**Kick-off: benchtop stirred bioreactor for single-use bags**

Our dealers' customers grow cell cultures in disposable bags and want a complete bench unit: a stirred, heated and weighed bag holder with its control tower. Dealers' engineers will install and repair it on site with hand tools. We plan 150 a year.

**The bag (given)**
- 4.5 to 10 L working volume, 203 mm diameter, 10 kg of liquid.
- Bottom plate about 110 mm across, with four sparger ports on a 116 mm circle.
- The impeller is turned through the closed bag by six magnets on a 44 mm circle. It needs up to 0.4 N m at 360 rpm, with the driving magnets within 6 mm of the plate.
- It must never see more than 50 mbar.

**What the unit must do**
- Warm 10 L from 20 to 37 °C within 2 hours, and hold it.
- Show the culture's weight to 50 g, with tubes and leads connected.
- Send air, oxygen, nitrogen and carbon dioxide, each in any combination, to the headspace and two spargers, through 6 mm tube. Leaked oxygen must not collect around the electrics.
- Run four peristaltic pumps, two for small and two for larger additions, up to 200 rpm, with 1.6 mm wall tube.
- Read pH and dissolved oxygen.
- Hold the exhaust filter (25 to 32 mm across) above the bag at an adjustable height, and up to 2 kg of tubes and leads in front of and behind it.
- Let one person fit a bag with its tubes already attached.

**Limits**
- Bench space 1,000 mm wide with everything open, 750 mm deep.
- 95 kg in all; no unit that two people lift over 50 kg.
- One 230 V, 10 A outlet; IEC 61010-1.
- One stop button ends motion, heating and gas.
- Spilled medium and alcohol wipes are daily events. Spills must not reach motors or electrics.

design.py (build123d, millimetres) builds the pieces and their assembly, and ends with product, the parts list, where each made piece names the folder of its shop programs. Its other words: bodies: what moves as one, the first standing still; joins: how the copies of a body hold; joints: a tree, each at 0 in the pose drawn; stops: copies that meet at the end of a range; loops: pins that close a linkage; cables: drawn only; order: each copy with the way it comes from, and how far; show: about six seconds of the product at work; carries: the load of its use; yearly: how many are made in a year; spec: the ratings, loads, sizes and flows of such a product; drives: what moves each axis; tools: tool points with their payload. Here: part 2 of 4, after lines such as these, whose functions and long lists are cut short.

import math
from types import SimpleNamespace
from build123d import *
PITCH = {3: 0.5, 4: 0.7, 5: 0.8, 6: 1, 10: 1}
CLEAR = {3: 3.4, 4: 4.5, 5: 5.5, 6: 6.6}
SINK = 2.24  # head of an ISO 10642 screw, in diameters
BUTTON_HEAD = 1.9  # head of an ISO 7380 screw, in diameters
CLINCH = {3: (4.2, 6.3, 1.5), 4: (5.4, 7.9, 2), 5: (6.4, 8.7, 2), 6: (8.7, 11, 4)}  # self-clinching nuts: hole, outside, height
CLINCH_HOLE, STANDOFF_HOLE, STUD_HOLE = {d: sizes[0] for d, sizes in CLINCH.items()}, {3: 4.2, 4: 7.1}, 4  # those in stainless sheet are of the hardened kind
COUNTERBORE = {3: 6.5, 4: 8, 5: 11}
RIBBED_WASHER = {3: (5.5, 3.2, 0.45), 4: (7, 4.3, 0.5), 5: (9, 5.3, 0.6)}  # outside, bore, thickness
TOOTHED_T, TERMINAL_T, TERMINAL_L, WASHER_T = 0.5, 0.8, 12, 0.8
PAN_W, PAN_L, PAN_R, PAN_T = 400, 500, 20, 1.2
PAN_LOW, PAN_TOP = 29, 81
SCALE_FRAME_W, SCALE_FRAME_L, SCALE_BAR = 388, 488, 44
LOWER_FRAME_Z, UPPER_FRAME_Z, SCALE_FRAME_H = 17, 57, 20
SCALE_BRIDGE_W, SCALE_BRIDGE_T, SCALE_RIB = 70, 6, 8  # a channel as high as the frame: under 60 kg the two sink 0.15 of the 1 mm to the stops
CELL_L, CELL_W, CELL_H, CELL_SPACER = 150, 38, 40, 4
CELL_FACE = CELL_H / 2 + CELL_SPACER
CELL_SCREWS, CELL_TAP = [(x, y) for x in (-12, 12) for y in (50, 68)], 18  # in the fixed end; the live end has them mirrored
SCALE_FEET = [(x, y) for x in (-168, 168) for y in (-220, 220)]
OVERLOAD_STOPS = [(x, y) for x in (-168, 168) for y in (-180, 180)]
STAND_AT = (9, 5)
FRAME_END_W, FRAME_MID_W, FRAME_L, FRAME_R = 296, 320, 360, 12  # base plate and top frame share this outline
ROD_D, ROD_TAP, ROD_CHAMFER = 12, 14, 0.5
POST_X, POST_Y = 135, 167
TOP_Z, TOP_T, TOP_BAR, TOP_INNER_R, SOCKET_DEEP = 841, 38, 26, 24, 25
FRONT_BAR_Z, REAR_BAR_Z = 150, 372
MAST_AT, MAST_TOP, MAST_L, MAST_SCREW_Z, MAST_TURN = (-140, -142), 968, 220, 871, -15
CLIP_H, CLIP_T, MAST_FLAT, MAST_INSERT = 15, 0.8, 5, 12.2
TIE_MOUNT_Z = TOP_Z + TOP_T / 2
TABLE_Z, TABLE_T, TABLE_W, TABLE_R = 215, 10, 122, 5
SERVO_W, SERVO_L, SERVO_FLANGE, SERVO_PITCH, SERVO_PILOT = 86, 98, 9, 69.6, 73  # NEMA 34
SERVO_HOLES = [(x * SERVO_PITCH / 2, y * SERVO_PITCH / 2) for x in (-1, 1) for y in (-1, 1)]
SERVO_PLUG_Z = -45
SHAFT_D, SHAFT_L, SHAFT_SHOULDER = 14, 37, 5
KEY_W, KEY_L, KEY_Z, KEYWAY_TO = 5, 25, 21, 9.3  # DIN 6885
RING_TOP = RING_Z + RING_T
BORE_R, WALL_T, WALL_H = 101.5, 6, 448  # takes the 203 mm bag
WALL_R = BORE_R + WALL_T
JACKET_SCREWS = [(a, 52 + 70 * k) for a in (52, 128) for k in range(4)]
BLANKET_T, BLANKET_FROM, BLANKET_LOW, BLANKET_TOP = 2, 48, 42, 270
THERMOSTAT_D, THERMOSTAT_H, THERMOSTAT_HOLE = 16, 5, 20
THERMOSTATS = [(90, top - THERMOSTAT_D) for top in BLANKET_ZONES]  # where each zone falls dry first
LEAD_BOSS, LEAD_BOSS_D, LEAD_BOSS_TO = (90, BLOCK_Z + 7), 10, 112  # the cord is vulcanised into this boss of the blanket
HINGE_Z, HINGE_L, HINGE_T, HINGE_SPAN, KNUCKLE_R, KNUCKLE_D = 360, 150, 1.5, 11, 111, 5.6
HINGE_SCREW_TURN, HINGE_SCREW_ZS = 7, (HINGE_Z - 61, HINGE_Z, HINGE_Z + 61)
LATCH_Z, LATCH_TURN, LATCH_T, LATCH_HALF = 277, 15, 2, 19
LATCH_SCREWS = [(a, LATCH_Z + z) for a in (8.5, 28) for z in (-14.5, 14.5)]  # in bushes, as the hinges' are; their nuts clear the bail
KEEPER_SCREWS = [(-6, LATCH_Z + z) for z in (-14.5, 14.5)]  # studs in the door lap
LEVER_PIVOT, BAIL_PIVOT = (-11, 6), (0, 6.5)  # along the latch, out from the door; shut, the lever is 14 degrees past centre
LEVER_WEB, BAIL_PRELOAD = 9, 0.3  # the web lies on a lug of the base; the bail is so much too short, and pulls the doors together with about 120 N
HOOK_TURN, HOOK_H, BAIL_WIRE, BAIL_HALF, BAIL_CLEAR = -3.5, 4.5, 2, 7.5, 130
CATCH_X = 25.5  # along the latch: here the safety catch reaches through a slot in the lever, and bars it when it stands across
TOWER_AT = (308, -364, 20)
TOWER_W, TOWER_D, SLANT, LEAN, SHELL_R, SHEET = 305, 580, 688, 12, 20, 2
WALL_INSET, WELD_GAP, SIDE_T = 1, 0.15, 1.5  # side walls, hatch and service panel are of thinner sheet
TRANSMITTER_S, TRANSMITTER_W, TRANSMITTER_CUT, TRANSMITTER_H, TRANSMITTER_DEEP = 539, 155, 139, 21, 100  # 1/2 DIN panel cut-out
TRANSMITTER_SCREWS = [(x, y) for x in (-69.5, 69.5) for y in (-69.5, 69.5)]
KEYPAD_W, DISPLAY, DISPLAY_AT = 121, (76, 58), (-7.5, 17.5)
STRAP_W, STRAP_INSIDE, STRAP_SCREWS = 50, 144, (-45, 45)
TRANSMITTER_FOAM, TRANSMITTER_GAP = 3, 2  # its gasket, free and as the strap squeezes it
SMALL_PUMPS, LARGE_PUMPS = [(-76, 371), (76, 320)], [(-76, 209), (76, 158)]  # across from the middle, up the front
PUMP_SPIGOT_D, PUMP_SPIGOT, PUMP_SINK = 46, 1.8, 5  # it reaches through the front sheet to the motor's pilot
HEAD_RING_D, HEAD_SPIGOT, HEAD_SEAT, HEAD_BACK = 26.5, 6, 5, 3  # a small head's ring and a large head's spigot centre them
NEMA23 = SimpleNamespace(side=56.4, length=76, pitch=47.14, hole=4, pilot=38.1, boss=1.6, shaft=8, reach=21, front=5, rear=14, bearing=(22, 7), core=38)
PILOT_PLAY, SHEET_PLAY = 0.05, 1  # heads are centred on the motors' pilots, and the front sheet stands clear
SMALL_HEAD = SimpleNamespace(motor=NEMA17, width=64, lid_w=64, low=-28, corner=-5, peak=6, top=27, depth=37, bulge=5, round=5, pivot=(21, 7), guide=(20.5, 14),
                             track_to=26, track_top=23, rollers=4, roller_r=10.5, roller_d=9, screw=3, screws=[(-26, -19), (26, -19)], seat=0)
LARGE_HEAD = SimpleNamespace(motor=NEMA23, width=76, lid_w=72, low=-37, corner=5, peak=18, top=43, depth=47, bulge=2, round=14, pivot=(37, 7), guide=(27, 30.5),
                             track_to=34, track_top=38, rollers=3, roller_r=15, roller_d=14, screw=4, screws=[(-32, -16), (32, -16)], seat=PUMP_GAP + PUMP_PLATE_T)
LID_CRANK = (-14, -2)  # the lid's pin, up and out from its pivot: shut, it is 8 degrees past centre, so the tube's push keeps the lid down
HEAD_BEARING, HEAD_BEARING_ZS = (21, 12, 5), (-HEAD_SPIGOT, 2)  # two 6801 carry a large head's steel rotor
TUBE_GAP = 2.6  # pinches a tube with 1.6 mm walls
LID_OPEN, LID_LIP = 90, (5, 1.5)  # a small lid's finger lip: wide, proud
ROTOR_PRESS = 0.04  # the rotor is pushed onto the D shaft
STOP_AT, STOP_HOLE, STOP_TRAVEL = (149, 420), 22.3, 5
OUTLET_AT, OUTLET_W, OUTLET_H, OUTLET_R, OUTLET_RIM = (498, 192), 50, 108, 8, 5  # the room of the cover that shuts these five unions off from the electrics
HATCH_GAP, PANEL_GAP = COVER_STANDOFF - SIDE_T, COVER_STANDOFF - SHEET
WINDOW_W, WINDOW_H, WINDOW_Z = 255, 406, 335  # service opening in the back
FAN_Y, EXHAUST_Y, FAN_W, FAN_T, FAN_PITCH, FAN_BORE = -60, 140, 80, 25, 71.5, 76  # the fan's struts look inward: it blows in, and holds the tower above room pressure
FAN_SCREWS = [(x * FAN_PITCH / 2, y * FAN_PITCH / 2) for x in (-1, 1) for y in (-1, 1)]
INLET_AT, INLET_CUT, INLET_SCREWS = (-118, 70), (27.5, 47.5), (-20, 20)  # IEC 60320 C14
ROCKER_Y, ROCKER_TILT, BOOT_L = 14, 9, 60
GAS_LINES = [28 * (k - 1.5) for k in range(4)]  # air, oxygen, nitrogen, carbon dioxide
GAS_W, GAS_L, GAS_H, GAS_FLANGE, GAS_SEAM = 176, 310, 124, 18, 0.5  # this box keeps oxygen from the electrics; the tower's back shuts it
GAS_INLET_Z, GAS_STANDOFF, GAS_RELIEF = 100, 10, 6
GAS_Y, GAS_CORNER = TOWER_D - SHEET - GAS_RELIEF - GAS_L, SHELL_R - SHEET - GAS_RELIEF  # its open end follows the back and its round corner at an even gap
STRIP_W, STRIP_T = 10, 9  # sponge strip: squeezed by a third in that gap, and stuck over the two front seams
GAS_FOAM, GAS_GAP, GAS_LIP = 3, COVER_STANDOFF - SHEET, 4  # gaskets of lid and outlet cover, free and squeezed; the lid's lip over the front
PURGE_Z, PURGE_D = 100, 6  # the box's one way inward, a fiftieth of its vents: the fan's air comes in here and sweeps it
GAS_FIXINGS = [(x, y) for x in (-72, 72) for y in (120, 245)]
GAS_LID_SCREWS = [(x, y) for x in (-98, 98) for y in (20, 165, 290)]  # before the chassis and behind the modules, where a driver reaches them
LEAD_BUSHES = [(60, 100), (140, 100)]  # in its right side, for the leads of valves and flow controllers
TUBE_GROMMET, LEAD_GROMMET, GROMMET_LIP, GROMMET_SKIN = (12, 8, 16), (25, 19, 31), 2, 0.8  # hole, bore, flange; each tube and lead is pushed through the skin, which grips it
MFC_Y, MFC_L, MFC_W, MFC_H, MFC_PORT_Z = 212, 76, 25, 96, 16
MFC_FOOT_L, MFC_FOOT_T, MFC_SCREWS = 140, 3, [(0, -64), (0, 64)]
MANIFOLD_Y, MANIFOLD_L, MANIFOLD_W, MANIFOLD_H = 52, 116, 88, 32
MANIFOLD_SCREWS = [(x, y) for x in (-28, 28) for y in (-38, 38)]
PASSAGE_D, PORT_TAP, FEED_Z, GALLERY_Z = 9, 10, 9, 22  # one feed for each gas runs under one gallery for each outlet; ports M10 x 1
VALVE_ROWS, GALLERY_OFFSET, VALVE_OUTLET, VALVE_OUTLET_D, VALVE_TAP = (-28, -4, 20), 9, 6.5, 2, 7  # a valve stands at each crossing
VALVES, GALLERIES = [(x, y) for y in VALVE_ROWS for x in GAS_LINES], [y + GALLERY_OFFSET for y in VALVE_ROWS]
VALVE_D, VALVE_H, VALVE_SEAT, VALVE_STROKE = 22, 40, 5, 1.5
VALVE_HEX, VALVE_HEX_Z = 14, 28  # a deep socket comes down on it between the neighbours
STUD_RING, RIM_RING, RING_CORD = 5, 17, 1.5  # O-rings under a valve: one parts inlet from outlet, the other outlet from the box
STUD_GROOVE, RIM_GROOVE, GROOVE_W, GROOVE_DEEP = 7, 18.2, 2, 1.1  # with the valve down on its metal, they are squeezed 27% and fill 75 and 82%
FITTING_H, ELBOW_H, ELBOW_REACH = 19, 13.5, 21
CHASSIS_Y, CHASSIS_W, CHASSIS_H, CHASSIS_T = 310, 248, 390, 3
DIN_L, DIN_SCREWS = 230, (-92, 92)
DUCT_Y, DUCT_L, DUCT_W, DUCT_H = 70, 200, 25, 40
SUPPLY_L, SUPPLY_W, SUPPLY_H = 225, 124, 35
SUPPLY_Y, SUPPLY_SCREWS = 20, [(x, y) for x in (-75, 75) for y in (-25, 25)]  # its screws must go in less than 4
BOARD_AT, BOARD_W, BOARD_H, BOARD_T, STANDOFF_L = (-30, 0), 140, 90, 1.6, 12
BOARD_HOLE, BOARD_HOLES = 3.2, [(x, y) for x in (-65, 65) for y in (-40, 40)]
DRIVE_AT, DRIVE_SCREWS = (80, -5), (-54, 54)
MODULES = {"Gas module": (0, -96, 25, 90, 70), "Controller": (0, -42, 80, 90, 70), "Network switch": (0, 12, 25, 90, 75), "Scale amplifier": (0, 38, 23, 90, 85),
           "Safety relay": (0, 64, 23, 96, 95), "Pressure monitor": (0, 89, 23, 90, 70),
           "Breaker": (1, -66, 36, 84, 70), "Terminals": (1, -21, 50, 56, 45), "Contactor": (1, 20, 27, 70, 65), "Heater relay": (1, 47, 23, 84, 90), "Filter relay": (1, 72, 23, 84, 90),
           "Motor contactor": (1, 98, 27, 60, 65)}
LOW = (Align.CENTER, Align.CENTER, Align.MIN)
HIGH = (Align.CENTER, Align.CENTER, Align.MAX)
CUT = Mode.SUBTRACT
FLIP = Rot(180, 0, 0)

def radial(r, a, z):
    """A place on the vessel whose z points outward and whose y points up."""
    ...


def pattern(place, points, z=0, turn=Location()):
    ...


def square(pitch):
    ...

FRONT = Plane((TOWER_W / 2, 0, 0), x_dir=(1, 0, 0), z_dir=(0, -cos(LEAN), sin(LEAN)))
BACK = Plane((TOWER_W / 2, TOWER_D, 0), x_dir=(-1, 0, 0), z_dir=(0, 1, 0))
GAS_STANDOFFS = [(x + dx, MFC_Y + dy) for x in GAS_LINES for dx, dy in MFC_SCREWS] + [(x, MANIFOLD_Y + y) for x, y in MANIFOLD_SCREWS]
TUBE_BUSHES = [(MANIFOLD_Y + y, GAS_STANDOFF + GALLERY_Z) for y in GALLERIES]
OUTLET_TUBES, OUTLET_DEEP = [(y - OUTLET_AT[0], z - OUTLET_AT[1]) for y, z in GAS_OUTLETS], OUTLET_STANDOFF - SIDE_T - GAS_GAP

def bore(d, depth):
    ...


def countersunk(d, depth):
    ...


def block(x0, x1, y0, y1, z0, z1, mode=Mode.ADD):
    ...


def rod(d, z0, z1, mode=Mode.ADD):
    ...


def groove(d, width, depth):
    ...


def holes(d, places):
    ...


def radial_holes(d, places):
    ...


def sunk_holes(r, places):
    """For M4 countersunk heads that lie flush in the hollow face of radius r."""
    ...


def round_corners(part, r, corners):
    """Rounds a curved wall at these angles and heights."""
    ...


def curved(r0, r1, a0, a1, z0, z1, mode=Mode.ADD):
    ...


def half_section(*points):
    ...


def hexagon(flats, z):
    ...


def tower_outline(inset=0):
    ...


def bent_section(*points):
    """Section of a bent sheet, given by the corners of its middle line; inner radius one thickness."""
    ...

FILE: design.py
def make_gas_box():
    side, toe, low, high = (GAS_W - SHEET) / 2, GAS_W / 2 + GAS_FLANGE, SHEET / 2, GAS_H - SHEET / 2
    with BuildPart() as box:  # floor, two sides with flanges, and front
        section = bent_section((-toe, high), (-side, high), (-side, low), (side, low), (side, high), (toe, high))
        extrude(Plane.XZ.offset(-GAS_L) * section, amount=GAS_L - SHEET - GAS_SEAM, dir=(0, -1, 0))
        block(-GAS_W, GAS_W, 0, GAS_RELIEF, 0, GAS_RELIEF, CUT)
        extrude(Plane.YZ * bent_section((GAS_RELIEF, low), (low, low), (low, GAS_RELIEF)), amount=GAS_W / 2 - GAS_RELIEF, both=True)
        block(-GAS_W / 2, GAS_W / 2, 0, SHEET, GAS_RELIEF, GAS_H)
        with Locations(Pos(0, 0, PURGE_Z) * Rot(90, 0, 0)):
            bore(PURGE_D, SHEET)
        with BuildSketch(Plane.YZ):  # follows the tower's round corner
            Polygon((GAS_L - GAS_CORNER, 0), (GAS_L, 0), (GAS_L, GAS_RELIEF + GAS_CORNER), (GAS_L - GAS_CORNER, GAS_RELIEF + GAS_CORNER), align=None)
            holes(2 * GAS_CORNER, [(GAS_L - GAS_CORNER, GAS_RELIEF + GAS_CORNER)])
        extrude(amount=GAS_W, both=True, mode=CUT)
        for d, places, z in ((STANDOFF_HOLE[4], GAS_STANDOFFS, SHEET), (CLINCH_HOLE[4], GAS_FIXINGS, SHEET), (STANDOFF_HOLE[4], GAS_LID_SCREWS, GAS_H)):
            with Locations(*[(x, y, z) for x, y in places]):
                bore(d, SHEET)
        for d, places, way in ((TUBE_GROMMET[0], TUBE_BUSHES, -1), (LEAD_GROMMET[0], LEAD_BUSHES, 1)):
            with Locations(*gas_side(way, places)):
                bore(d, SHEET)
    return box.part


def gas_side(way, places):
    """Places on the outside of the gas box's left (-1) or right (1) side."""
    return [Pos(way * GAS_W / 2, y, z) * Rot(0, way * 90, 0) for y, z in places]


def gas_lid_outline(hole):
    with BuildSketch() as outline:
        with Locations((0, GAS_L)):
            RectangleRounded(GAS_W + 2 * GAS_FLANGE, GAS_L + GAS_LIP, 4, align=(Align.CENTER, Align.MAX))
        holes(hole, GAS_LID_SCREWS)
    return outline.sketch


def make_gas_lid():
    with BuildPart() as lid:
        extrude(gas_lid_outline(CLEAR[4]), amount=SHEET)
    return lid.part


def make_lid_gasket():
    with BuildPart() as gasket:  # on both flanges and the front's edge; drawn at its free thickness
        with BuildSketch():
            add(gas_lid_outline(STANDOFF_HOLE[4]))
            with Locations((0, SHEET + GAS_LIP)):
                RectangleRounded(GAS_W - 2 * SHEET, GAS_L, 4, align=(Align.CENTER, Align.MIN), mode=CUT)
        extrude(amount=GAS_FOAM)
    return gasket.part


FEED_PORTS = [Pos(x, MANIFOLD_W / 2, FEED_Z) * Rot(-90, 0, 0) for x in GAS_LINES]
OUTLET_PORTS, PLUG_PORTS = [[Pos(side * MANIFOLD_L / 2, y, GALLERY_Z) * Rot(0, side * 90, 0) for y in GALLERIES] for side in (-1, 1)]
FEED_L = MANIFOLD_W / 2 - VALVE_ROWS[0] + PASSAGE_D / 2


def make_gas_manifold():
    with BuildPart() as manifold:
        Box(MANIFOLD_L, MANIFOLD_W, MANIFOLD_H, align=LOW)
        with Locations(*FEED_PORTS, *OUTLET_PORTS, *PLUG_PORTS):
            bore(10, PORT_TAP)  # M10 x 1
        with Locations(*FEED_PORTS):
            bore(PASSAGE_D, FEED_L)
        with Locations(*OUTLET_PORTS):
            bore(PASSAGE_D, MANIFOLD_L)
        with Locations(*[(x, y, MANIFOLD_H) for x, y in VALVES]):
            bore(5, VALVE_TAP)  # M5; gas comes up from the feed through the valve's stud
            bore(5 - PITCH[5], MANIFOLD_H - FEED_Z)
            with Locations((0, VALVE_OUTLET)):  # and goes down into the gallery beside it
                bore(VALVE_OUTLET_D, MANIFOLD_H - GALLERY_Z)
        with Locations(*MANIFOLD_SCREWS):
            Hole(CLEAR[4] / 2)
    return manifold.part


def make_pump_board():
    with BuildPart() as board:  # four stepper drivers
        with BuildSketch():
            Rectangle(BOARD_W, BOARD_H)
            holes(BOARD_HOLE, BOARD_HOLES)
        extrude(amount=BOARD_T)
    return board.part


# ---- Standard parts
def make_button_screw(d, length):
    with BuildPart() as screw:
        Cylinder(BUTTON_HEAD * d / 2, 0.55 * d, align=LOW)
        fillet(screw.edges().group_by(Axis.Z)[-1], 0.45 * d)
        Cylinder(d / 2, length, align=HIGH)
        extrude(hexagon(0.62 * d, 0.2 * d), amount=d, mode=CUT)
    return screw.part


def make_cap_screw(d, length):
    with BuildPart() as screw:
        Cylinder({3: 5.5, 4: 7, 5: 8.5}[d] / 2, d, align=LOW)
        Cylinder(d / 2, length, align=HIGH)
        extrude(hexagon(max(d - 1, 2.5), 0.45 * d), amount=d, mode=CUT)
    return screw.part


def make_countersunk_screw(d, length):
    with BuildPart() as screw:
        revolve(half_section((0, -length), (d / 2, -length), (d / 2, (1 - SINK) * d / 2), (SINK * d / 2, 0), (0, 0)), Axis.Z)
        extrude(hexagon(0.62 * d, 0), amount=-0.4 * d, mode=CUT)
    return screw.part


def make_nut(d, flats, height):
    with BuildPart() as nut:
        extrude(hexagon(flats, 0), amount=height)
        Hole(d / 2)
    return nut.part


def make_dome_nut():
    with BuildPart() as nut:
        Cylinder(3.3, 8, align=LOW)
        fillet(nut.edges().group_by(Axis.Z)[-1], 3.1)
        extrude(hexagon(7, 0), amount=3.2)
        rod(4, 0, 5.5, CUT)
    return nut.part


def make_sleeve(d, hole, z0, z1):
    with BuildPart() as sleeve:
        rod(d, z0, z1)
        if hole:
            rod(hole, z0, z1, CUT)
    return sleeve.part


def make_clinch_nut(d):
    hole, outside, height = CLINCH[d]
    with BuildPart() as nut:
        rod(outside, 0, height)
        rod(hole, -0.9, 0)
        Hole(d / 2)
    return nut.part


def make_lock_washer(d):
    outside, hole, thickness = RIBBED_WASHER[d]
    return make_sleeve(outside, hole, 0, thickness)


def make_key():
    with BuildPart() as key:
        with BuildSketch(Plane.YZ):
            SlotOverall(KEY_L, KEY_W, rotation=90)
        extrude(amount=KEY_W)
    return key.part


def make_rubber_foot(d, height, stud):
    with BuildPart() as foot:
        Cone(0.42 * d, d / 2, height, align=HIGH)
        fillet(foot.edges().group_by(Axis.Z)[0], 2)
        rod(6, 0, stud)
    return foot.part


def make_thumb_screw(d, length, head):
    with BuildPart() as screw:
        Cylinder(head / 2, d + 1, align=LOW)
        fillet(screw.edges().group_by(Axis.Z)[-1], 1.5)
        with PolarLocations(head / 2 + 0.4, 12):
            rod(1.8, 0, d + 1, CUT)
        rod(d, -length, 0)
    return screw.part


def make_filter_clip():
    with BuildPart() as clip:
        with BuildSketch():
            with BuildLine():
                jaw = [(9, -CLIP_T / 2), (6, -15), (15, -30), (8, -44), (14, -54)]
                FilletPolyline(*[(-x, y) for x, y in jaw[::-1]], *jaw, radius=2)
            trace(line_width=CLIP_T)
        extrude(amount=CLIP_H / 2, both=True)
        with Locations(Rot(-90, 0, 0)):
            bore(CLEAR[4], 2)
    return clip.part


def make_tie_mount():
    with BuildPart() as mount:
        with BuildSketch():
            RectangleRounded(26, 38, 3)
        extrude(amount=4)
        with Locations((0, 0, 4)):
            countersunk(4, 4)
        for y in (-12, 12):
            block(-13, 13, y - 2.5, y + 2.5, 0, 1.8, CUT)
    return mount.part


def make_plug(d, length):
    """Round plug on a lead: coupling ring at z = 0, cable at the far end."""
    with BuildPart() as plug:
        r = d / 2
        revolve(half_section((0, 0), (r, 0), (r, 0.25 * length), (0.85 * r, 0.27 * length), (0.85 * r, 0.7 * length), (0.6 * r, 0.8 * length), (0.75 * r, 0.82 * length),
                             (0.75 * r, 0.95 * length), (0.45 * r, length), (0, length)), Axis.Z)
        rod(0.7 * d, 0, 0.12 * length, CUT)
    return plug.part


# ---- Weighing platform, bought complete
def make_scale_pan():
    with BuildPart() as pan:
        with BuildSketch(Plane.XY.offset(PAN_LOW)):
            RectangleRounded(PAN_W, PAN_L, PAN_R)
        extrude(amount=PAN_TOP - PAN_LOW)
        fillet(pan.edges().group_by(Axis.Z)[-1], 5)
        offset(amount=-PAN_T, openings=pan.faces().sort_by(Axis.Z)[0])
    return pan.part


def scale_frame(z, bridge_z):
    with BuildPart() as frame:  # a ring of tube, and a ribbed bridge that takes the load cell
        with BuildSketch(Plane.XY.offset(z)):
            RectangleRounded(SCALE_FRAME_W, SCALE_FRAME_L, PAN_R - 4)
            RectangleRounded(SCALE_FRAME_W - 2 * SCALE_BAR, SCALE_FRAME_L - 2 * SCALE_BAR, 4, mode=CUT)
        extrude(amount=SCALE_FRAME_H)
        block(-SCALE_BRIDGE_W / 2, SCALE_BRIDGE_W / 2, SCALE_BAR - SCALE_FRAME_L / 2, SCALE_FRAME_L / 2 - SCALE_BAR, bridge_z, bridge_z + SCALE_BRIDGE_T)
        with GridLocations(SCALE_BRIDGE_W - SCALE_RIB, 0, 2, 1):
            block(-SCALE_RIB / 2, SCALE_RIB / 2, SCALE_BAR - SCALE_FRAME_L / 2, SCALE_FRAME_L / 2 - SCALE_BAR, z, z + SCALE_FRAME_H)
    return frame.part


def make_scale_lower_frame():
    with BuildPart() as frame:
        add(scale_frame(LOWER_FRAME_Z, LOWER_FRAME_Z))
        with Locations(*SCALE_FEET, *OVERLOAD_STOPS):
            rod(10, LOWER_FRAME_Z, LOWER_FRAME_Z + SCALE_FRAME_H, CUT)
        with Locations(*pattern(Location(), CELL_SCREWS, LOWER_FRAME_Z, FLIP)):
            countersunk(6, SCALE_BRIDGE_T)
    return frame.part


def make_scale_upper_frame():
    with BuildPart() as frame:
        add(scale_frame(UPPER_FRAME_Z, UPPER_FRAME_Z + SCALE_FRAME_H - SCALE_BRIDGE_T))
        with Locations(*pattern(Rot(0, 0, 180), CELL_SCREWS, UPPER_FRAME_Z + SCALE_FRAME_H)):
            countersunk(6, SCALE_BRIDGE_T)
    return frame.part


def make_load_cell():
    with BuildPart() as cell:  # with a spacer under its fixed end and on its live end
        Box(CELL_W, CELL_L, CELL_H)
        with BuildSketch(Plane.YZ):
            with GridLocations(44, 0, 2, 1):
                Circle(16)
            Rectangle(44, 14)
        extrude(amount=CELL_W, both=True, mode=CUT)
        for side in (-1, 1):
            block(-CELL_W / 2, CELL_W / 2, side * CELL_L / 2, side * (CELL_L / 2 - 32), -side * CELL_H / 2, -side * CELL_FACE)
            with Locations(*[(x, side * y, -side * CELL_FACE) for x, y in CELL_SCREWS]):
                rod(6, 0, side * CELL_TAP, CUT)
    return cell.part


def make_scale_foot():
    with BuildPart() as foot:
        rod(42, 0, 13)
        fillet(foot.edges().filter_by(GeomType.CIRCLE), 3)
        extrude(hexagon(17, 13), amount=LOWER_FRAME_Z - 13)
        rod(10, LOWER_FRAME_Z, LOWER_FRAME_Z + SCALE_FRAME_H)
    return foot.part


def make_overload_stop():
    with BuildPart() as stop:
        rod(10, LOWER_FRAME_Z + 2, UPPER_FRAME_Z - 7)
        extrude(hexagon(16, UPPER_FRAME_Z - 7), amount=6)
    return stop.part


def make_scale_box():
    with BuildPart() as box:
        with BuildSketch(Plane.XZ):
            with Locations((0, 30)):
                SlotOverall(120, 76, rotation=90)
            Rectangle(100, 100, align=(Align.CENTER, Align.MAX), mode=CUT)
        extrude(amount=25, both=True)
    return box.part


# ---- Vessel fittings, bought
def make_blanket():
    with BuildPart() as blanket:  # a mat on an earthed metal back; the screws pass only through the back's solid, unheated edge strips; drawn as one
        curved(BORE_R - BLANKET_T, BORE_R, BLANKET_FROM, 180 - BLANKET_FROM, BLANKET_LOW, BLANKET_TOP)
        sunk_holes(BORE_R - BLANKET_T, JACKET_SCREWS)
        with Locations(*[radial(BORE_R, a, z) for a, z in THERMOSTATS]):  # each with its thermal fuse
            rod(THERMOSTAT_D, -BLANKET_T / 2, THERMOSTAT_H)
        with Locations(radial(BORE_R, *LEAD_BOSS)):
            rod(LEAD_BOSS_D, -BLANKET_T / 2, LEAD_BOSS_TO - BORE_R)
    return blanket.part


def hinge_leaf(side):
    """side 1 lies on the wall and carries the pin, side -1 on the door."""
    step = HINGE_L / 5
    with BuildPart() as leaf:
        curved(WALL_R, WALL_R + HINGE_T, 90 + side * 1.7, 90 + side * HINGE_SPAN, -HINGE_L / 2, HINGE_L / 2)
        for k in range(5)[side < 0::2]:
            z0, z1 = k * step - HINGE_L / 2 + 0.1, (k + 1) * step - HINGE_L / 2 - 0.1
            block(WALL_R + 0.1, KNUCKLE_R, side * 0.5, side * 4, z0, z1)
            with Locations((KNUCKLE_R, 0)):
                rod(KNUCKLE_D, z0, z1)
        with Locations((KNUCKLE_R, 0)):
            rod(3 if side > 0 else 3.1, 0.1 - HINGE_L / 2, HINGE_L / 2 - 0.1, Mode.ADD if side > 0 else CUT)
        radial_holes(CLEAR[4], [(90 + side * HINGE_SCREW_TURN, z - HINGE_Z) for z in HINGE_SCREW_ZS])
    return leaf.part


def make_hinge_wall_leaf():
    return hinge_leaf(1)


def make_hinge_door_leaf():
    return hinge_leaf(-1)


LATCH = radial(WALL_R, LATCH_TURN, LATCH_Z)
LATCH_SIDE = Plane(LATCH * Rot(90, 0, 0))
HOOK = radial(WALL_R, HOOK_TURN, LATCH_Z)


def latch_plate(first, last, corner, screws):
    with BuildPart() as plate:
        curved(WALL_R, WALL_R + LATCH_T, first, last, LATCH_Z - LATCH_HALF, LATCH_Z + LATCH_HALF)
        round_corners(plate, corner, [(a, LATCH_Z + z) for a in (first, last) for z in (-LATCH_HALF, LATCH_HALF)])
        radial_holes(CLEAR[4], screws)
    return plate.part


def make_latch_base():
    with BuildPart() as base:
        add(latch_plate(6, 31, 4, LATCH_SCREWS))
        with Locations(LATCH):
            block(12, 15, -3, 3, 0.5, LEVER_WEB)  # the shut lever lies on this lug
        with Locations(LATCH * Pos(CATCH_X, 0)):  # boss that holds the safety catch by its foot
            rod(7, -2.1, 7.5)
            rod(3.1, 2, 7.5, CUT)
            rod(5.1, 1, 2.5, CUT)
        with BuildSketch(LATCH_SIDE):
            with Locations(LEVER_PIVOT):
                Circle(2.8)
                Rectangle(5.6, LEVER_PIVOT[1] - 0.5, align=(Align.CENTER, Align.MAX))
        extrude(amount=4.5, both=True)
        with Locations(LATCH_SIDE.location * Pos(LEVER_PIVOT)):
            Cylinder(1.5, 12.4)
    return base.part


def make_latch_lever():
    with BuildPart() as lever:
        with BuildSketch(LATCH_SIDE):
            Polygon((-11, 2.4), (4, 3), (44, 7), (44, 9.5), (-1, 11), (-11, 9.6), align=None)
            with Locations(LEVER_PIVOT):
                Circle(3.7)
            holes(3.1, [LEVER_PIVOT])
            holes(BAIL_WIRE + 0.1, [BAIL_PIVOT])
        extrude(amount=6, both=True)
        with BuildSketch(LATCH_SIDE):
            Polygon((-16, 0), (42, 0), (42, 8.3), (20, LEVER_WEB), (-5, LEVER_WEB), (-5, 12), (-16, 12), align=None)
        extrude(amount=4.7, both=True, mode=CUT)
        with Locations(LATCH):
            block(20.5, 31, -1.8, 1.8, 0, 12, CUT)  # the safety catch passes here when it is turned lengthwise
    return lever.part


def make_latch_bail():
    hook, pivot = (HOOK * Pos(BAIL_PRELOAD, 0, HOOK_H)).position, (LATCH * Pos(BAIL_PIVOT[0], 0, BAIL_PIVOT[1])).position
    near, far = Vector(0, 0, 1), Vector(0, 0, BAIL_HALF)
    with BuildPart() as bail:
        with BuildLine():
            FilletPolyline(pivot + near, pivot + far, hook + far, hook - far, pivot - far, pivot - near, radius=1.3)
        with BuildSketch(Plane(pivot + near)):
            Circle(BAIL_WIRE / 2)
        sweep()
    return bail.part


def make_latch_keeper():
    with BuildPart() as keeper:
        add(latch_plate(-8.5, -0.8, 3, KEEPER_SCREWS))
        with Locations(HOOK):
            block(BAIL_WIRE / 2, 3, -5.5, 5.5, 1, 7.5)
            block(-1, 3, -5.5, 5.5, HOOK_H + 1.3, 7.5)
    return keeper.part


def make_latch_catch():
    with BuildPart() as catch:  # its spring, which turns it across the lever, is left off
        with Locations(LATCH * Pos(CATCH_X, 0)):
            rod(3, 1.05, 11)
            rod(5, 1.05, 2.45)
            block(-1.4, 1.4, -4, 4, 10.6, 15)
    return catch.part


# ---- Agitator servo, bought
def servo_outline():
    with BuildSketch() as outline:
        RectangleRounded(SERVO_W, SERVO_W, 4)
        with Locations(*square(SERVO_W)):
            RectangleRounded(28, 28, 5, mode=CUT)  # room for the screws
    return outline.sketch


def make_servo_case():
    with BuildPart() as case:
        extrude(servo_outline(), amount=-SERVO_L)
        with BuildSketch():
            RectangleRounded(SERVO_W, SERVO_W, 4)
            holes(CLEAR[5], SERVO_HOLES)
        extrude(amount=-SERVO_FLANGE)
        rod(SERVO_PILOT, 0, 2)
        rod(18, -90, 2, CUT)
        rod(35, -14, -4, CUT)  # front bearing
        rod(76, -68, -14, CUT)  # windings
        rod(28, -78, -70, CUT)  # rear bearing
        rod(56, -95, -80, CUT)  # encoder
        with Locations(Pos(SERVO_W / 2, 0, SERVO_PLUG_Z) * Rot(0, 90, 0)):
            rod(22, 0, 22)
    return case.part


def make_servo_stator():
    with BuildPart() as stator:
        with BuildSketch(Plane.XY.offset(-62)):
            Circle(38)
            Circle(21, mode=CUT)
            with PolarLocations(28.5, 12):
                SlotOverall(11, 6, mode=CUT)
        extrude(amount=42)
    return stator.part


def make_servo_rotor():
    with BuildPart() as rotor:
        rod(SHAFT_D - 0.02, SHAFT_SHOULDER, SHAFT_L)
        chamfer(rotor.edges().group_by(Axis.Z)[-1], ROD_CHAMFER)
        rod(16.96, -14, SHAFT_SHOULDER)
        rod(22, -20, -14.05)
        rod(41, -62, -20)  # magnets
        rod(16.96, -69.95, -14)
        rod(11.96, -86, -69.95)
        rod(40, -87, -86)  # encoder disc
        with BuildSketch(Plane.YZ.offset(SHAFT_D / 2 - 3)):
            with Locations((0, KEY_Z)):
                SlotOverall(KEY_L, KEY_W, rotation=90)
        extrude(amount=KEY_W, mode=CUT)
        with Locations((0, 0, SHAFT_L)):
            bore(5, 14)
    return rotor.part


def make_servo_encoder():
    with BuildPart() as encoder:
        rod(56, -91, -89.4)
        block(12, 22, -6, 6, -89.4, -87.6)
    return encoder.part


# ---- Pump motors, bought
def make_stepper_case(m):
    with BuildPart() as case:
        Box(m.side, m.side, m.length, align=HIGH)
        chamfer(case.edges().filter_by(Axis.Z), 4)
        rod(m.pilot, 0, m.boss)
        with Locations(*square(m.pitch)):
            bore(m.hole, 5)
        if m is NEMA23:
            with BuildSketch(Plane.XY.offset(-m.front)):
                with Locations(*square(m.side)):
                    RectangleRounded(19, 19, 4.8)
            extrude(amount=-m.length, mode=CUT)
        rod(m.shaft + 1, 1 - m.length, m.boss, CUT)
        rod(m.core + 0.5, 3 + m.bearing[1] - m.length, -2 - m.bearing[1], CUT)
        rod(m.bearing[0], 2 - m.length, -1, CUT)
        block(-8, 8, -m.side / 2 - 6, -m.side / 2, 2 - m.length, 9 - m.length)  # socket for the keyed plug
    return case.part


def stepper_bearing_zs(m):
    return -1 - m.bearing[1], 2 - m.length


def make_stepper_rotor(m):
    with BuildPart() as rotor:
        rod(m.shaft - 0.02, 2 - m.length, m.reach)
        chamfer(rotor.edges().group_by(Axis.Z)[-1], 0.4)
        rod(m.shaft + 3, 2.05 + m.bearing[1] - m.length, -1.05 - m.bearing[1])
        rod(m.core, 6 + m.bearing[1] - m.length, -5 - m.bearing[1])
        block(-m.shaft, m.shaft, m.shaft / 2 - 0.5, m.shaft, m.reach - 15, m.reach, CUT)
    return rotor.part


# ---- Flip-top pump heads, bought; x across, y up, z out from the head's back
def head_plan(h, width, wall=0):
    """The head seen from above, with its bowed front."""
    half, edge = width / 2 - wall, h.depth - h.bulge - wall
    with BuildSketch(Plane.XZ) as plan:
        with BuildLine():
            Polyline((-half, edge), (-half, 0), (half, 0), (half, edge))
            ThreePointArc((half, edge), (0, h.depth - wall), (-half, edge))
        make_face()
    return plan.sketch


def head_face(h, grow=0):
    """The dark lower front, with its arched top."""
    half = h.width / 2 + grow
    with BuildSketch() as face:
        with BuildLine():
            Polyline((-half, h.corner + grow), (-half, h.low - grow), (half, h.low - grow), (half, h.corner + grow))
            ThreePointArc((half, h.corner + grow), (0, h.peak + grow), (-half, h.corner + grow))
        make_face()
        fillet(face.vertices().group_by(Axis.Y)[0], h.round)
    return face.sketch


def guide_places(h):
    return [Pos(side * h.guide[0], 0, h.guide[1]) * Rot(-90, 0, 0) for side in (-1, 1)]


def make_pump_face(h):
    with BuildPart() as face:  # it clips on last, over the head's two screws; the clips are left off
        extrude(head_face(h), amount=h.depth, dir=(0, 0, 1))
        extrude(head_plan(h, h.width), amount=h.width, both=True, mode=Mode.INTERSECT)
        block(-h.width, h.width, h.low, h.peak, 0, h.track_to + 2, CUT)
        with BuildSketch(Plane.XY.offset(h.depth - 1)):
            with Locations((0, h.low + 12)):
                RectangleRounded(0.45 * h.width, 0.17 * h.width, 1.5)
        extrude(amount=1, mode=CUT)
        if h is SMALL_HEAD:
            with BuildSketch(Plane.XY.offset(h.depth - 4)):  # finger recess
                with Locations((0, h.peak)):
                    RectangleRounded(28, 28, 4)
            extrude(amount=4, mode=CUT)
    return face.part

def make_pump_body(h):
    (py, pz), inner, bed, pilot = h.pivot, h.lid_w / 2 - 3, h.corner - 7, h.motor.pilot
    with BuildPart() as body:
        extrude(head_face(h), amount=h.track_to + 2, dir=(0, 0, 1))
        block(-h.width, h.width, h.corner, h.top, 0, h.depth, CUT)
        block(-inner, inner, h.corner, py, 0, HEAD_BACK)
        for side in (-1, 1):  # lugs with the lid's pivots
            block(side * (inner - 3), side * inner, py - 3.5, py, 0, pz)
            with Locations(Pos(side * inner, py, pz) * Rot(0, side * 90, 0)):
                rod(7, -3, 0)
                rod(3, 0, 3)
        with BuildSketch(Plane.YZ):  # V notches that clamp the tube
            Polygon((h.corner, pz + 10), (bed, pz + 15), (h.corner, pz + 20), align=None)
        extrude(amount=h.width, both=True, mode=CUT)
        rod(2 * h.roller_r + h.roller_d + 2 * TUBE_GAP, HEAD_BACK, h.depth, CUT)
        with Locations(*guide_places(h)):
            rod(3, bed - 5, h.track_top - 4)
        if h is SMALL_HEAD:
            seat, ring = (pilot + PILOT_PLAY) / 2, HEAD_RING_D / 2  # this ring fits over the motor's pilot
            revolve(half_section((seat, 0), (ring, 0), (ring, -PUMP_SPIGOT), (seat + 0.3, -PUMP_SPIGOT), (seat, 0.3 - PUMP_SPIGOT)), Axis.Z)
            rod(pilot + PILOT_PLAY, 0, 0.3, CUT)
            rod(h.motor.shaft + 8, 0, HEAD_BACK, CUT)
            with Locations(*square(h.motor.pitch)):
                rod(COUNTERBORE[3], 0, HEAD_BACK, CUT)
        else:
            revolve(half_section((0, -HEAD_SPIGOT), (pilot / 2 - 0.5, -HEAD_SPIGOT), (pilot / 2, 0.5 - HEAD_SPIGOT), (pilot / 2, 0), (15, 0), (15, pz), (0, pz)), Axis.Z)  # spigot and bearing boss
            rod(HEAD_BEARING[0] - 2, -HEAD_SPIGOT, pz, CUT)
            for z in HEAD_BEARING_ZS:
                rod(HEAD_BEARING[0], z, z + HEAD_BEARING[2], CUT)
            for side in (-1, 1):  # sliders that set the clamps to the tube's size
                with BuildSketch(Plane.XY.offset(24)):
                    with Locations((side * h.width / 2, -9)):
                        RectangleRounded(9, 24, 3)
                    with Locations((side * (h.width / 2 - 2), -27)):
                        RectangleRounded(10, 7, 2)
                extrude(amount=h.track_to - 22)
        with Locations(*[(x, y, h.depth) for x, y in h.screws]):  # the screws go in from the front
            bore(h.screw + 0.8, h.depth)
            bore(COUNTERBORE[h.screw], h.depth - HEAD_SEAT)
    return body.part


def make_pump_rotor(h):
    m, tip, large = h.motor, h.motor.reach - SHEET - h.seat, h is LARGE_HEAD
    bore_d = m.shaft + 0.02 if large else m.shaft - ROTOR_PRESS
    with BuildPart() as rotor:  # its D bore takes all 15 mm of the shaft's flat
        if large:  # a steel spindle in the head's own bearings
            rod(HEAD_BEARING[1] - 0.01, -HEAD_SPIGOT - 2, h.track_to)
            rod(HEAD_BEARING[1] + 2, h.pivot[1] + 0.05, h.pivot[1] + 2)
            rod(HEAD_BEARING[1] + 2, -HEAD_SPIGOT - 1, -HEAD_SPIGOT - 0.05)  # its retaining ring, drawn in one with it
        else:
            rod(m.shaft + 5, 1, h.track_to)
        for z in (h.pivot[1] + 2, h.track_to - 1):
            rod(2 * h.roller_r + h.roller_d - 2, z, z + 2)
        with PolarLocations(h.roller_r, h.rollers, start_angle=90):
            rod(3, h.pivot[1] + 2, h.track_to)
        rod(bore_d, -HEAD_SPIGOT - 2, tip - 14.5, CUT)
        with BuildSketch(Plane.XY.offset(-HEAD_SPIGOT)):
            Circle(bore_d / 2)
            with Locations((0, m.shaft / 2 - 0.48)):
                Rectangle(m.shaft, 1, align=(Align.CENTER, Align.MIN), mode=CUT)
        extrude(amount=HEAD_SPIGOT + tip + 0.5, mode=CUT)
    return rotor.part


def make_pump_roller(h):
    return make_sleeve(h.roller_d, 3.05, h.pivot[1] + 4.1, h.track_to - 1.1)


def make_pump_track(h):
    (py, pz), (cy, cz), half = h.pivot, LID_CRANK, h.lid_w / 2 - 6.3
    with BuildPart() as track:
        block(-half, half, h.corner + 6, h.track_top, pz + 3.9, h.track_to)
        Hole(h.roller_r + h.roller_d / 2 + TUBE_GAP)
        for side in (-1, 1):  # cheeks with slots for the lid's crank pins
            block(side * (half - 6), side * half, py + cy - 4.5, py + cy + 4.5, HEAD_BACK + 0.3, pz + 3.9)
            block(side * (half - 2.5), side * half, py + cy - 1.52, py + cy + 1.52, 0, pz + math.hypot(cy, cz) + 2, CUT)
        with Locations(*guide_places(h)):
            rod(3.1, h.low, h.top, CUT)
    return track.part


def finger_lip(h):
    """The raised arch along a small lid's lower edge."""
    wide, proud = LID_LIP
    with BuildPart() as lip:
        extrude(Pos(0, 0, proud) * head_plan(h, h.lid_w), amount=h.width, both=True)
        extrude(Pos(0, wide) * head_face(h), amount=h.depth + proud, dir=(0, 0, 1), mode=Mode.INTERSECT)
        block(-h.width, h.width, h.low, h.corner, 0, h.depth + proud, CUT)
        block(-h.width, h.width, h.low, h.top, 0, h.depth - h.bulge - 1, CUT)
    return lip.part


def make_pump_lid(h):
    (py, pz), (cy, cz), half = h.pivot, LID_CRANK, h.lid_w / 2
    with BuildPart() as lid:
        with BuildSketch(Plane.YZ):
            Polygon((h.corner, 1), (h.top, 1), (h.top, h.depth), (h.corner, h.depth), align=None)
            fillet([v for v in vertices() if v.X > py and v.Y < pz], h.top - py - 0.01)
            fillet([v for v in vertices() if v.X > py and v.Y > h.track_to], 7 if h is SMALL_HEAD else 2)
            if h is LARGE_HEAD:  # finger step
                Polygon((h.peak + 4, h.depth), (h.peak + 8, h.depth - 8), (h.top - 8, h.depth - 8), (h.top - 6, h.depth - 4), (h.top, h.depth - 5), (h.top, h.depth), align=None, mode=CUT)
        extrude(amount=half, both=True)
        extrude(head_plan(h, h.lid_w), amount=h.width, both=True, mode=Mode.INTERSECT)
        if h is SMALL_HEAD:
            add(finger_lip(h))
        extrude(head_face(h), amount=h.depth + LID_LIP[1], dir=(0, 0, 1), mode=CUT)  # shut, it lies on the face's arch
        extrude(head_face(h, 0.4), amount=h.track_to + 2.5, dir=(0, 0, 1), mode=CUT)
        block(2.7 - half, half - 2.7, h.low, h.top - 2, 0, h.track_to + 2.5, CUT)
        block(2.7 - half, half - 2.7, h.low, h.top, 0, pz, CUT)
        with Locations(Pos(0, py, pz) * Rot(0, 90, 0)):
            Hole(1.55)
        with Locations(*[Pos(side * half, py + cy, pz + cz) * Rot(0, -side * 90, 0) for side in (-1, 1)]):
            rod(3, 2, 8.5)
        if h is LARGE_HEAD:  # two slits in the top, two notches in its rear edge, and a sunk panel in each side
            with GridLocations(h.lid_w - 14, 0, 2, 1):
                block(-0.4, 0.4, h.top - 1, h.top, pz, pz + 18, CUT)
            with GridLocations(half, 0, 2, 1):
                block(-1.5, 1.5, h.top - 2, h.top, pz, pz + 2, CUT)
            with GridLocations(h.lid_w, 0, 2, 1):
                block(-0.8, 0.8, h.corner, h.peak + 2, pz + 10, h.track_to, CUT)
    return lid.part


# ---- Transmitter, bought
def make_transmitter_case():
    with BuildPart() as case:
        for z, w in ((TRANSMITTER_GAP, TRANSMITTER_W), (10, TRANSMITTER_W), (18, TRANSMITTER_W - 12), (TRANSMITTER_H, KEYPAD_W + 6)):
            with BuildSketch(Plane.XY.offset(z)):
                RectangleRounded(w, w, 7)
        loft(ruled=True)
        with BuildSketch(Plane.XY.offset(12)):  # scoops for the cover screws
            with PolarLocations(102, 4, start_angle=45):
                SlotOverall(34, 14)
        extrude(amount=TRANSMITTER_H, mode=CUT)
        with BuildSketch(Plane.XY.offset(TRANSMITTER_H)):
            RectangleRounded(KEYPAD_W, KEYPAD_W, 7)
        extrude(amount=-2, mode=CUT)
        with BuildSketch(Plane.XY.offset(TRANSMITTER_GAP)):
            RectangleRounded(TRANSMITTER_CUT - 1, TRANSMITTER_CUT - 1, 6)
        extrude(amount=-TRANSMITTER_GAP - TRANSMITTER_DEEP)
        with Locations(*[Pos(x, 0, -TRANSMITTER_DEEP) * FLIP for x in STRAP_SCREWS]):
            bore(5, 12)
        with Locations(*[(x, y, 12) for x, y in TRANSMITTER_SCREWS]):
            bore(4, 12)
    return case.part


def make_transmitter_gasket():
    with BuildPart() as gasket:  # drawn at its free thickness
        with BuildSketch(Plane.XY.offset(TRANSMITTER_GAP)):
            RectangleRounded(TRANSMITTER_W, TRANSMITTER_W, 7)
            RectangleRounded(TRANSMITTER_CUT + 1, TRANSMITTER_CUT + 1, 2, mode=CUT)
        extrude(amount=-TRANSMITTER_FOAM)
    return gasket.part


def keys_outline():
    with BuildSketch() as keys:
        with Locations((-7, -37)):
            Ellipse(37, 20)
            Ellipse(13.5, 8, mode=CUT)
            for a in (-29, 29):
                Rectangle(80, 2, rotation=a, mode=CUT)
            Ellipse(12, 6.5)
        with Locations((45.5, 35), (45.5, -1), (45.5, -37)):
            Ellipse(10.5, 6.5)
    return keys.sketch


def make_transmitter_keypad():
    with BuildPart() as keypad:
        with BuildSketch():
            RectangleRounded(KEYPAD_W, KEYPAD_W, 7)
            with Locations(DISPLAY_AT):
                RectangleRounded(*DISPLAY, 2, mode=CUT)
            add(keys_outline(), mode=CUT)
        extrude(amount=2)
    return keypad.part


def make_transmitter_keys():
    with BuildPart() as keys:
        extrude(keys_outline(), amount=2.8)
    return keys.part


def make_transmitter_display():
    with BuildPart() as display:
        with BuildSketch():
            RectangleRounded(*DISPLAY, 2)
        extrude(amount=1.2)
    return display.part


# ---- Panel fittings, bought; z = 0 on the outside of the panel
def make_stop_body():
    with BuildPart() as body:
        rod(29.5, 0, 11)
        rod(22, -13, 0)
        rod(18.3, 11 - STOP_TRAVEL - 4, 11, CUT)
    return body.part


def make_stop_head():
    with BuildPart() as head:
        revolve(half_section((0, 7), (9, 7), (9, 11 + STOP_TRAVEL), (15.5, 11 + STOP_TRAVEL), (20, 30), (20, 38), (0, 39)), Axis.Z)
        fillet(head.edges().filter_by(GeomType.CIRCLE).sort_by(Axis.Z)[-1], 2.5)
        with PolarLocations(20.5, 12, start_angle=15):
            rod(3, 31, 39, CUT)
    return head.part


def make_stop_contacts():
    with BuildPart() as contacts:
        block(-14.75, 14.75, -14.75, 14.75, -19, -13)
        with GridLocations(10, 0, 2, 1):
            block(-4.85, 4.85, -19, 19, -47, -19)
    return contacts.part


def make_gland(d, flats, height, cable):
    with BuildPart() as gland:
        rod(flats - 0.8, 0, height)
        fillet(gland.edges().group_by(Axis.Z)[-1], d / 4 - 0.5)
        rod(flats, 0, 1)  # sealing ring
        extrude(hexagon(flats, 1), amount=4.5)
        extrude(hexagon(flats, 6.5), amount=8.2)
        rod(d, -7, 0)
        Hole(cable / 2)
    return gland.part


def make_heater_socket():
    with BuildPart() as socket:  # drawn without its contacts
        rod(20, 0, 4)
        rod(16, -10, 0)
        rod(13, -15, -10)
        rod(12, -5, 4, CUT)
    return socket.part


def make_blanket_plug():
    with BuildPart() as plug:  # z = 0 on the socket's face; drawn in one with its coupling ring
        rod(19, 14, 35.5)
        fillet(plug.edges().group_by(Axis.Z)[-1], 4)
        rod(20, 0, 14)
        rod(12, -8, 0)
        with Locations(Pos(0, 0, 26) * Rot(90, 0, 0)):
            rod(16, 0, 29)
    return plug.part


def make_bulkhead():
    with BuildPart() as union:
        extrude(hexagon(14, 0), amount=5)
        rod(12, -16, 10)
        rod(9, 10, 18)
        Hole(3.1)
    return union.part


def make_push_fitting():
    with BuildPart() as fitting:
        extrude(hexagon(13, 0), amount=4)
        rod(11.8, 4, 16.5)
        rod(10, 16.5, FITTING_H)
        rod(10, -6, 0)
        Hole(2)
        rod(6.2, 2, FITTING_H, CUT)
    return fitting.part


def make_push_elbow():
    with BuildPart() as elbow:  # its socket looks along +y
        extrude(hexagon(13, 0), amount=4.5)
        rod(10, -6, ELBOW_H)
        with Locations(Pos(0, 0, ELBOW_H) * Rot(-90, 0, 0)):
            rod(12.8, -6.4, ELBOW_REACH - 2.5)
            rod(10, 0, ELBOW_REACH)
            rod(6.2, 4, ELBOW_REACH, CUT)
            rod(4, -2, 4, CUT)
        rod(4, -6, ELBOW_H, CUT)
    return elbow.part


def make_screw_plug():
    with BuildPart() as plug:
        rod(14, 0, 3)
        rod(10, -8, 0)
        extrude(hexagon(5, 3), amount=-5, mode=CUT)
    return plug.part


def make_snap_bush(hole, panel):
    r, finger, end = hole / 2, hole / 6, -panel - 5.5
    with BuildPart() as bush:
        rod(hole + 3, 0, 1.2)
        rod(hole - 0.1, end, 0)
        with BuildSketch(Plane.XZ):
            Polygon((-r - 0.4, -panel - 0.1), (r + 0.4, -panel - 0.1), (r - 0.4, end + 1), (0.4 - r, end + 1), align=None)
        extrude(amount=finger, both=True)
        with GridLocations(0, 2 * finger + 0.6, 1, 2):  # frees the two barbed fingers
            block(-hole, hole, -0.3, 0.3, end + 1, -0.3, CUT)
        block(-hole, hole, -finger, finger, -1, -0.3, CUT)
        Hole(r - 0.8)
    return bush.part


def make_grommet(sizes, d, leads):
    hole, inside, flange = sizes
    with BuildPart() as grommet:  # its skin is drawn as the leads stretch it
        rod(flange, 0, GROMMET_LIP)
        rod(flange, -SHEET - GROMMET_LIP, -SHEET)
        fillet(grommet.edges().filter_by(GeomType.CIRCLE), 0.4 * GROMMET_LIP)
        rod(hole, -SHEET, 0)
        rod(inside, -SHEET - GROMMET_LIP, GROMMET_LIP - GROMMET_SKIN, CUT)
        with Locations(*leads):
            Hole(d / 2)
    return grommet.part


def make_port_plug():
    with BuildPart() as plug:  # z = 0 on the union's collar; its stem fills the collet
        rod(6.2, -15, 14)
        rod(8, 14, 17)
    return plug.part


def make_network_socket():
    with BuildPart() as socket:
        rod(26, 0, 8)
        rod(20, -24, 0)
        block(-6, 6, -4.5, 4.5, -6, 8, CUT)
    return socket.part


def make_mains_inlet():
    with BuildPart() as inlet:
        with BuildSketch():
            RectangleRounded(31, 51.5, 2)
            SlotOverall(50, 12)
        extrude(amount=3)
        with BuildSketch():
            RectangleRounded(INLET_CUT[0] - 0.4, INLET_CUT[1] - 0.4, 2.3)
        extrude(amount=-24)
        block(-12.3, 12.3, -21.8, -5.2, -13.5, 3, CUT)
        with Locations((-7, -15.5), (7, -15.5), (0, -11.5)):
            block(-1, 1, -2, 2, -13.5, 1)
            block(-0.4, 0.4, -2.4, 2.4, -32, -24)
        with Locations((0, ROCKER_Y)):
            block(-9.6, 9.6, -6.5, 6.5, -6, 3, CUT)
            with GridLocations(8, 7, 2, 2):
                block(-0.4, 0.4, -2.4, 2.4, -32, -24)
        with BuildSketch(Plane.XY.offset(1.5)):  # fuse drawer
            Rectangle(24, 8)
            Rectangle(23, 7, mode=CUT)
        extrude(amount=1.5, mode=CUT)
        with Locations(*[(x, 0, 3) for x in INLET_SCREWS]):
            countersunk(3, 3)
    return inlet.part


def make_inlet_boot():
    width, height = INLET_CUT[0] - 0.4, INLET_CUT[1] - 0.4
    with BuildPart() as boot:  # soft, and stretched over the inlet's body
        with BuildSketch(Plane.XY.offset(-SHEET)):
            RectangleRounded(width + 3, height + 3, 3.5)
        extrude(amount=-BOOT_L)
        with BuildSketch(Plane.XY.offset(-SHEET)):
            RectangleRounded(width - 0.3, height - 0.3, 2.2)
        extrude(amount=1.5 - BOOT_L, mode=CUT)
        for d, at in ((6.5, (4, ROCKER_Y + 3.5)), (3, (0, -11.5))):
            with Locations(at):
                Hole(d / 2)
    return boot.part


def make_mains_rocker():
    with BuildPart() as rocker:
        with BuildSketch(Plane.XZ):
            Polygon((-8.8, 3.2), (0, 1.8), (8.8, 3.2), (8.2, -3), (-8.2, -3), align=None)
        extrude(amount=6.3, both=True)
    return rocker.part


def make_fan_frame():
    with BuildPart() as frame:
        with BuildSketch():
            RectangleRounded(FAN_W, FAN_W, 3.5)
            holes(4.3, FAN_SCREWS)
        extrude(amount=FAN_T)
        rod(FAN_BORE, 0, FAN_T, CUT)
        rod(35, 0, 3)
        for a in (0, 90):
            Box(FAN_BORE + 1, 4, 3, rotation=(0, 0, a), align=LOW)
        rod(3, 3, 18)
        block(-6, 6, -FAN_W / 2 - 6, -FAN_W / 2, 6, 18)  # socket for its lead's keyed plug
    return frame.part


def make_fan_rotor():
    with BuildPart() as rotor:
        rod(35, 3.4, FAN_T - 1)
        rod(3.1, 3.4, 18.1, CUT)
        with Locations((0, 0, 14)), PolarLocations(26, 7):
            Box(20, 20, 1.2, rotation=(40, 0, 0))
    return rotor.part


def make_fan_filter():
    with BuildPart() as guard:  # its louvres shed what runs down the back; the mat behind them is left off
        with BuildSketch():
            RectangleRounded(FAN_W + 4, FAN_W + 4, 5)
            holes(CLEAR[4], FAN_SCREWS)
        extrude(amount=4)
        block(-31, 31, -38, 38, 4, 12)
        block(-29, 29, -36, 36, 0, 12, CUT)
        with Locations((0, 0, 7)), GridLocations(0, 8, 1, 9):
            Box(60, 1.2, 12, rotation=(45, 0, 0))
    return guard.part


def make_ring_terminal():
    with BuildPart() as terminal:
        rod(8, 0, TERMINAL_T)
        block(0, TERMINAL_L, -2, 2, 0, TERMINAL_T)
        block(TERMINAL_L - 5, TERMINAL_L, -2, 2, 0, 4)
        Hole(2.15)
    return terminal.part


# ---- Electrics and gas, bought
def make_din_rail():
    with BuildPart() as rail:
        block(-DIN_L / 2, DIN_L / 2, -13.5, 13.5, 0, 7.5)
        block(-DIN_L / 2, DIN_L / 2, -17.5, 17.5, 6.5, 7.5)
        block(-DIN_L / 2, DIN_L / 2, -12.5, 12.5, 1, 7.5, CUT)
        with Locations(*[(x, 0, 1) for x in DIN_SCREWS]):
            bore(CLEAR[4], 1)
    return rail.part


def make_module(name):
    width, height, depth = MODULES[name][2:]
    with BuildPart() as module:
        block(-width / 2, width / 2, -height / 2, height / 2, 4, depth - 18)
        block(-width / 2, width / 2, 14 - height / 2, height / 2 - 14, depth - 18, depth)
        block(-width, width, -16.8, 16.8, 0, 6.5, CUT)  # the foot clips behind the rail's lips
        block(-width, width, -17.5, 17.5, 6.5, 7.5, CUT)
        with BuildSketch(Plane.YZ):
            Polygon((-17.8, 4), (17.8, 4), (16.8, 6), (-16.8, 6), align=None)  # lead-in
            with Locations((0, 13)), GridLocations(33, 0, 2, 1):
                Rectangle(2, 12)
            with Locations((0, 11)), GridLocations(40, 0, 2, 1):  # frees the two sprung arms
                Rectangle(2, 16)
        extrude(amount=width, both=True, mode=CUT)
        with Locations((0, 0, depth - 18)), GridLocations(7.5, height - 14, int(width // 7.5), 2):
            bore(4, 3)  # screw terminals
    return module.part


def make_wiring_duct():
    with BuildPart() as duct:
        Box(DUCT_L, DUCT_W, DUCT_H, align=LOW)
        block(-DUCT_L, DUCT_L, 1.5 - DUCT_W / 2, DUCT_W / 2 - 1.5, 1, DUCT_H, CUT)
        with Locations((0, 0, 10)), GridLocations(12.5, 0, 15, 1):
            Box(7, DUCT_W, DUCT_H, align=LOW, mode=CUT)
        with Locations(*[(x, 0, 1) for x in DIN_SCREWS]):
            bore(CLEAR[4], 1)
    return duct.part


def make_power_supply():
    end, side = SUPPLY_L / 2, SUPPLY_W / 2
    with BuildPart() as supply:
        block(-end, end - 17, -side, side, 0, SUPPLY_H)
        block(end - 17, end, -side, side, 0, 1.5)
        block(end - 17, end - 2, -55.5, 31.5, 0, 17)
        with Locations((end - 8.5, -12, 17)), GridLocations(0, 9.5, 1, 9):
            Cylinder(3.3, 2.5, align=LOW)
        with Locations((26.5, 0, SUPPLY_H)), GridLocations(0, 8, 1, 12):
            Box(108, 4, 2, mode=CUT)
        with Locations((-69.5, 0, SUPPLY_H)):
            bore(60, 1)  # its own fan
        with Locations(*SUPPLY_SCREWS):
            rod(4, 0, 4, CUT)
    return supply.part


def make_servo_drive():
    with BuildPart() as drive:
        block(-22, 22, -59, 59, 0, 3)
        block(-22, 22, -47, 47, 3, 76)
        with Locations((-22, 0, 42)), GridLocations(0, 10, 1, 9):
            Box(14, 6, 68, mode=CUT)  # fins
        for y in (-28, 0, 28):
            block(0, 14, y - 11, y + 11, 76, 86)  # motor, supply and signal plugs
        with Locations(*[(0, y, 3) for y in DRIVE_SCREWS]):
            bore(CLEAR[4], 3)
    return drive.part


MFC_PORTS = [Pos(0, side * MFC_L / 2, MFC_PORT_Z) * Rot(-side * 90, 0, 0) for side in (-1, 1)]  # outlet, inlet


def make_flow_controller():
    with BuildPart() as controller:
        Box(MFC_W, MFC_L, MFC_H, align=LOW)
        Box(MFC_W, MFC_FOOT_L, MFC_FOOT_T, align=LOW)
        block(-6, 6, -16, 16, MFC_H, MFC_H + 12)  # D-sub plug
        with Locations(*MFC_PORTS):
            bore(10, 8)
            bore(3, MFC_L / 2)
        with Locations(*MFC_SCREWS):
            Hole(CLEAR[4] / 2)
    return controller.part


def make_valve_body():
    with BuildPart() as body:  # it is pulled down on the manifold with 1 N m
        rod(VALVE_D, 0, VALVE_HEX_Z)
        extrude(hexagon(VALVE_HEX, VALVE_HEX_Z), amount=VALVE_H - 6 - VALVE_HEX_Z)
        block(-5, 5, -4, 4, VALVE_H - 6, VALVE_H)  # the plug of its two leads
        for d in (STUD_GROOVE, RIM_GROOVE):
            groove(d, GROOVE_W, GROOVE_DEEP)
        groove(2 * VALVE_OUTLET, VALVE_OUTLET_D, 1.5)  # between the rings: leads round to the outlet hole, wherever the thread ends
        rod(16, VALVE_SEAT - 1.5, VALVE_SEAT + 3, CUT)
        rod(8.1, VALVE_SEAT, VALVE_SEAT + 15 + VALVE_STROKE, CUT)
        rod(5, -5, VALVE_SEAT)
        rod(2.5, -5, VALVE_SEAT, CUT)
        with PolarLocations(VALVE_OUTLET, 4):
            rod(1.8, 0, VALVE_SEAT, CUT)
    return body.part


def make_o_ring(inside):
    with BuildPart() as ring:  # drawn free
        Torus((inside + RING_CORD) / 2, RING_CORD / 2)
    return ring.part


def make_back_seal():
    side, top = (GAS_W - SHEET) / 2, WINDOW_Z - WINDOW_H / 2
    with BuildPart() as seal:  # stuck in the tower, up both sides of the gas box's open end and along its lid; drawn at its free thickness
        with BuildSketch(Plane.YZ):
            add(tower_outline(SHEET))
            add(tower_outline(SHEET + STRIP_T), mode=CUT)
            with Locations((TOWER_D - SHELL_R, 0)):
                Rectangle(SHELL_R, top, align=Align.MIN, mode=Mode.INTERSECT)
        extrude(amount=side + STRIP_W / 2, both=True)
        block(STRIP_W / 2 - side, side - STRIP_W / 2, 0, TOWER_D, 0, top - STRIP_W, CUT)
    return seal.part


def make_corner_strip():
    with BuildPart() as strip:
        Box(STRIP_W, STRIP_T, GAS_H - SHEET, align=LOW)
    return strip.part


# ---- Places
STAND = Pos(*STAND_AT, 0)
VESSEL = STAND * Pos(0, 0, RING_TOP)
SERVO = STAND * Pos(0, 0, TABLE_Z)
SIDES = [VESSEL, VESSEL * Rot(0, 0, 180)]
HINGES = [VESSEL * Pos(0, 0, HINGE_Z) * Rot(0, turn, 0) for turn in (0, 180)]
BARS = [STAND * Pos(0, -POST_Y, FRONT_BAR_Z), STAND * Pos(0, POST_Y, REAR_BAR_Z) * Rot(0, 0, 180)]
MAST = STAND * Pos(*MAST_AT, MAST_TOP - MAST_L) * Rot(0, 0, MAST_TURN)
MAST_BUSH = STAND * Pos(*MAST_AT, TOP_Z)
CLIP = MAST * Pos(0, -MAST_FLAT, MAST_L - CLIP_H / 2 - 0.5)
TIE_MOUNT = STAND * Pos(FRAME_MID_W / 2, 0, TIE_MOUNT_Z) * Rot(0, 90, 0)
TOWER = Pos(TOWER_AT)
FACE, REAR = TOWER * FRONT.location, TOWER * BACK.location
TRANSMITTER = FACE * Pos(0, TRANSMITTER_S)
KEYPAD = TRANSMITTER * Pos(0, 0, TRANSMITTER_H - 2)
STRAP = TRANSMITTER * Pos(0, 0, -TRANSMITTER_DEEP - SHEET)
SMALL, LARGE = [FACE * Pos(p) for p in SMALL_PUMPS], [FACE * Pos(p) for p in LARGE_PUMPS]
SMALL_HEADS, LARGE_HEADS = [p * Pos(0, 0, SMALL_HEAD.seat) for p in SMALL], [p * Pos(0, 0, LARGE_HEAD.seat) for p in LARGE]
BEHIND = Pos(0, 0, -SHEET)
INSIDE, INSIDE_WALL = BEHIND * FLIP, Pos(0, 0, -SIDE_T) * FLIP
LID_UP = Pos(0, *SMALL_HEAD.pivot) * Rot(-LID_OPEN, 0, 0) * Pos(0, *SMALL_HEAD.pivot).inverse()
TRACK_LIFT, TRACK_DIP = LID_CRANK[1] - LID_CRANK[0], 0.2  # over centre, it goes a little lower than shut
RAILS = [TOWER * Pos(x, CHASSIS_Y - CHASSIS_T, WINDOW_Z) * Rot(90, 0, turn) for x, turn in ((WALL_INSET + SIDE_T, 0), (TOWER_W - WALL_INSET - SIDE_T, 180))]
CHASSIS = REAR * Pos(0, WINDOW_Z, CHASSIS_Y - TOWER_D)
SUPPLY = CHASSIS * Pos(0, SUPPLY_Y, -CHASSIS_T) * Rot(0, 180, -90)
BOARD = CHASSIS * Pos(*BOARD_AT, STANDOFF_L - CHASSIS_T)
PANEL_SEAT = REAR * Pos(0, WINDOW_Z)
PANEL = PANEL_SEAT * Pos(0, 0, PANEL_GAP)
FAN = PANEL * Pos(0, FAN_Y)
FAN_STRUTS = FAN * Pos(0, 0, -FAN_T) * Rot(0, 0, 180)  # its outlet side
GAS = TOWER * Pos(TOWER_W / 2, GAS_Y, SHEET)
GAS_LID = GAS * Pos(0, 0, GAS_H + GAS_GAP)
OUTLET_SEAT = TOWER * Plane.YZ.offset(WALL_INSET + SIDE_T).location * Pos(OUTLET_AT)
OUTLET_ROOF = OUTLET_SEAT * Pos(0, 0, GAS_GAP + OUTLET_DEEP + SHEET)
MANIFOLD = GAS * Pos(0, MANIFOLD_Y, GAS_STANDOFF)
VALVE_SEATS = pattern(MANIFOLD, VALVES, MANIFOLD_H)
CONTROLLERS = [GAS * Pos(x, MFC_Y, GAS_STANDOFF) for x in GAS_LINES]
INLET = REAR * Pos(INLET_AT)
ROCKER = INLET * Pos(0, ROCKER_Y, 2)
HEATER_PLUG = STAND * Pos(-164, 45, 560) * Rot(0, 12, 0)
PROBE_PLUGS = [Pos(272, -66, 28) * Rot(0, 12, 0), Pos(294, 98, 70)]
SENSOR_PLUG = STAND * Pos(-118, 95, 160)
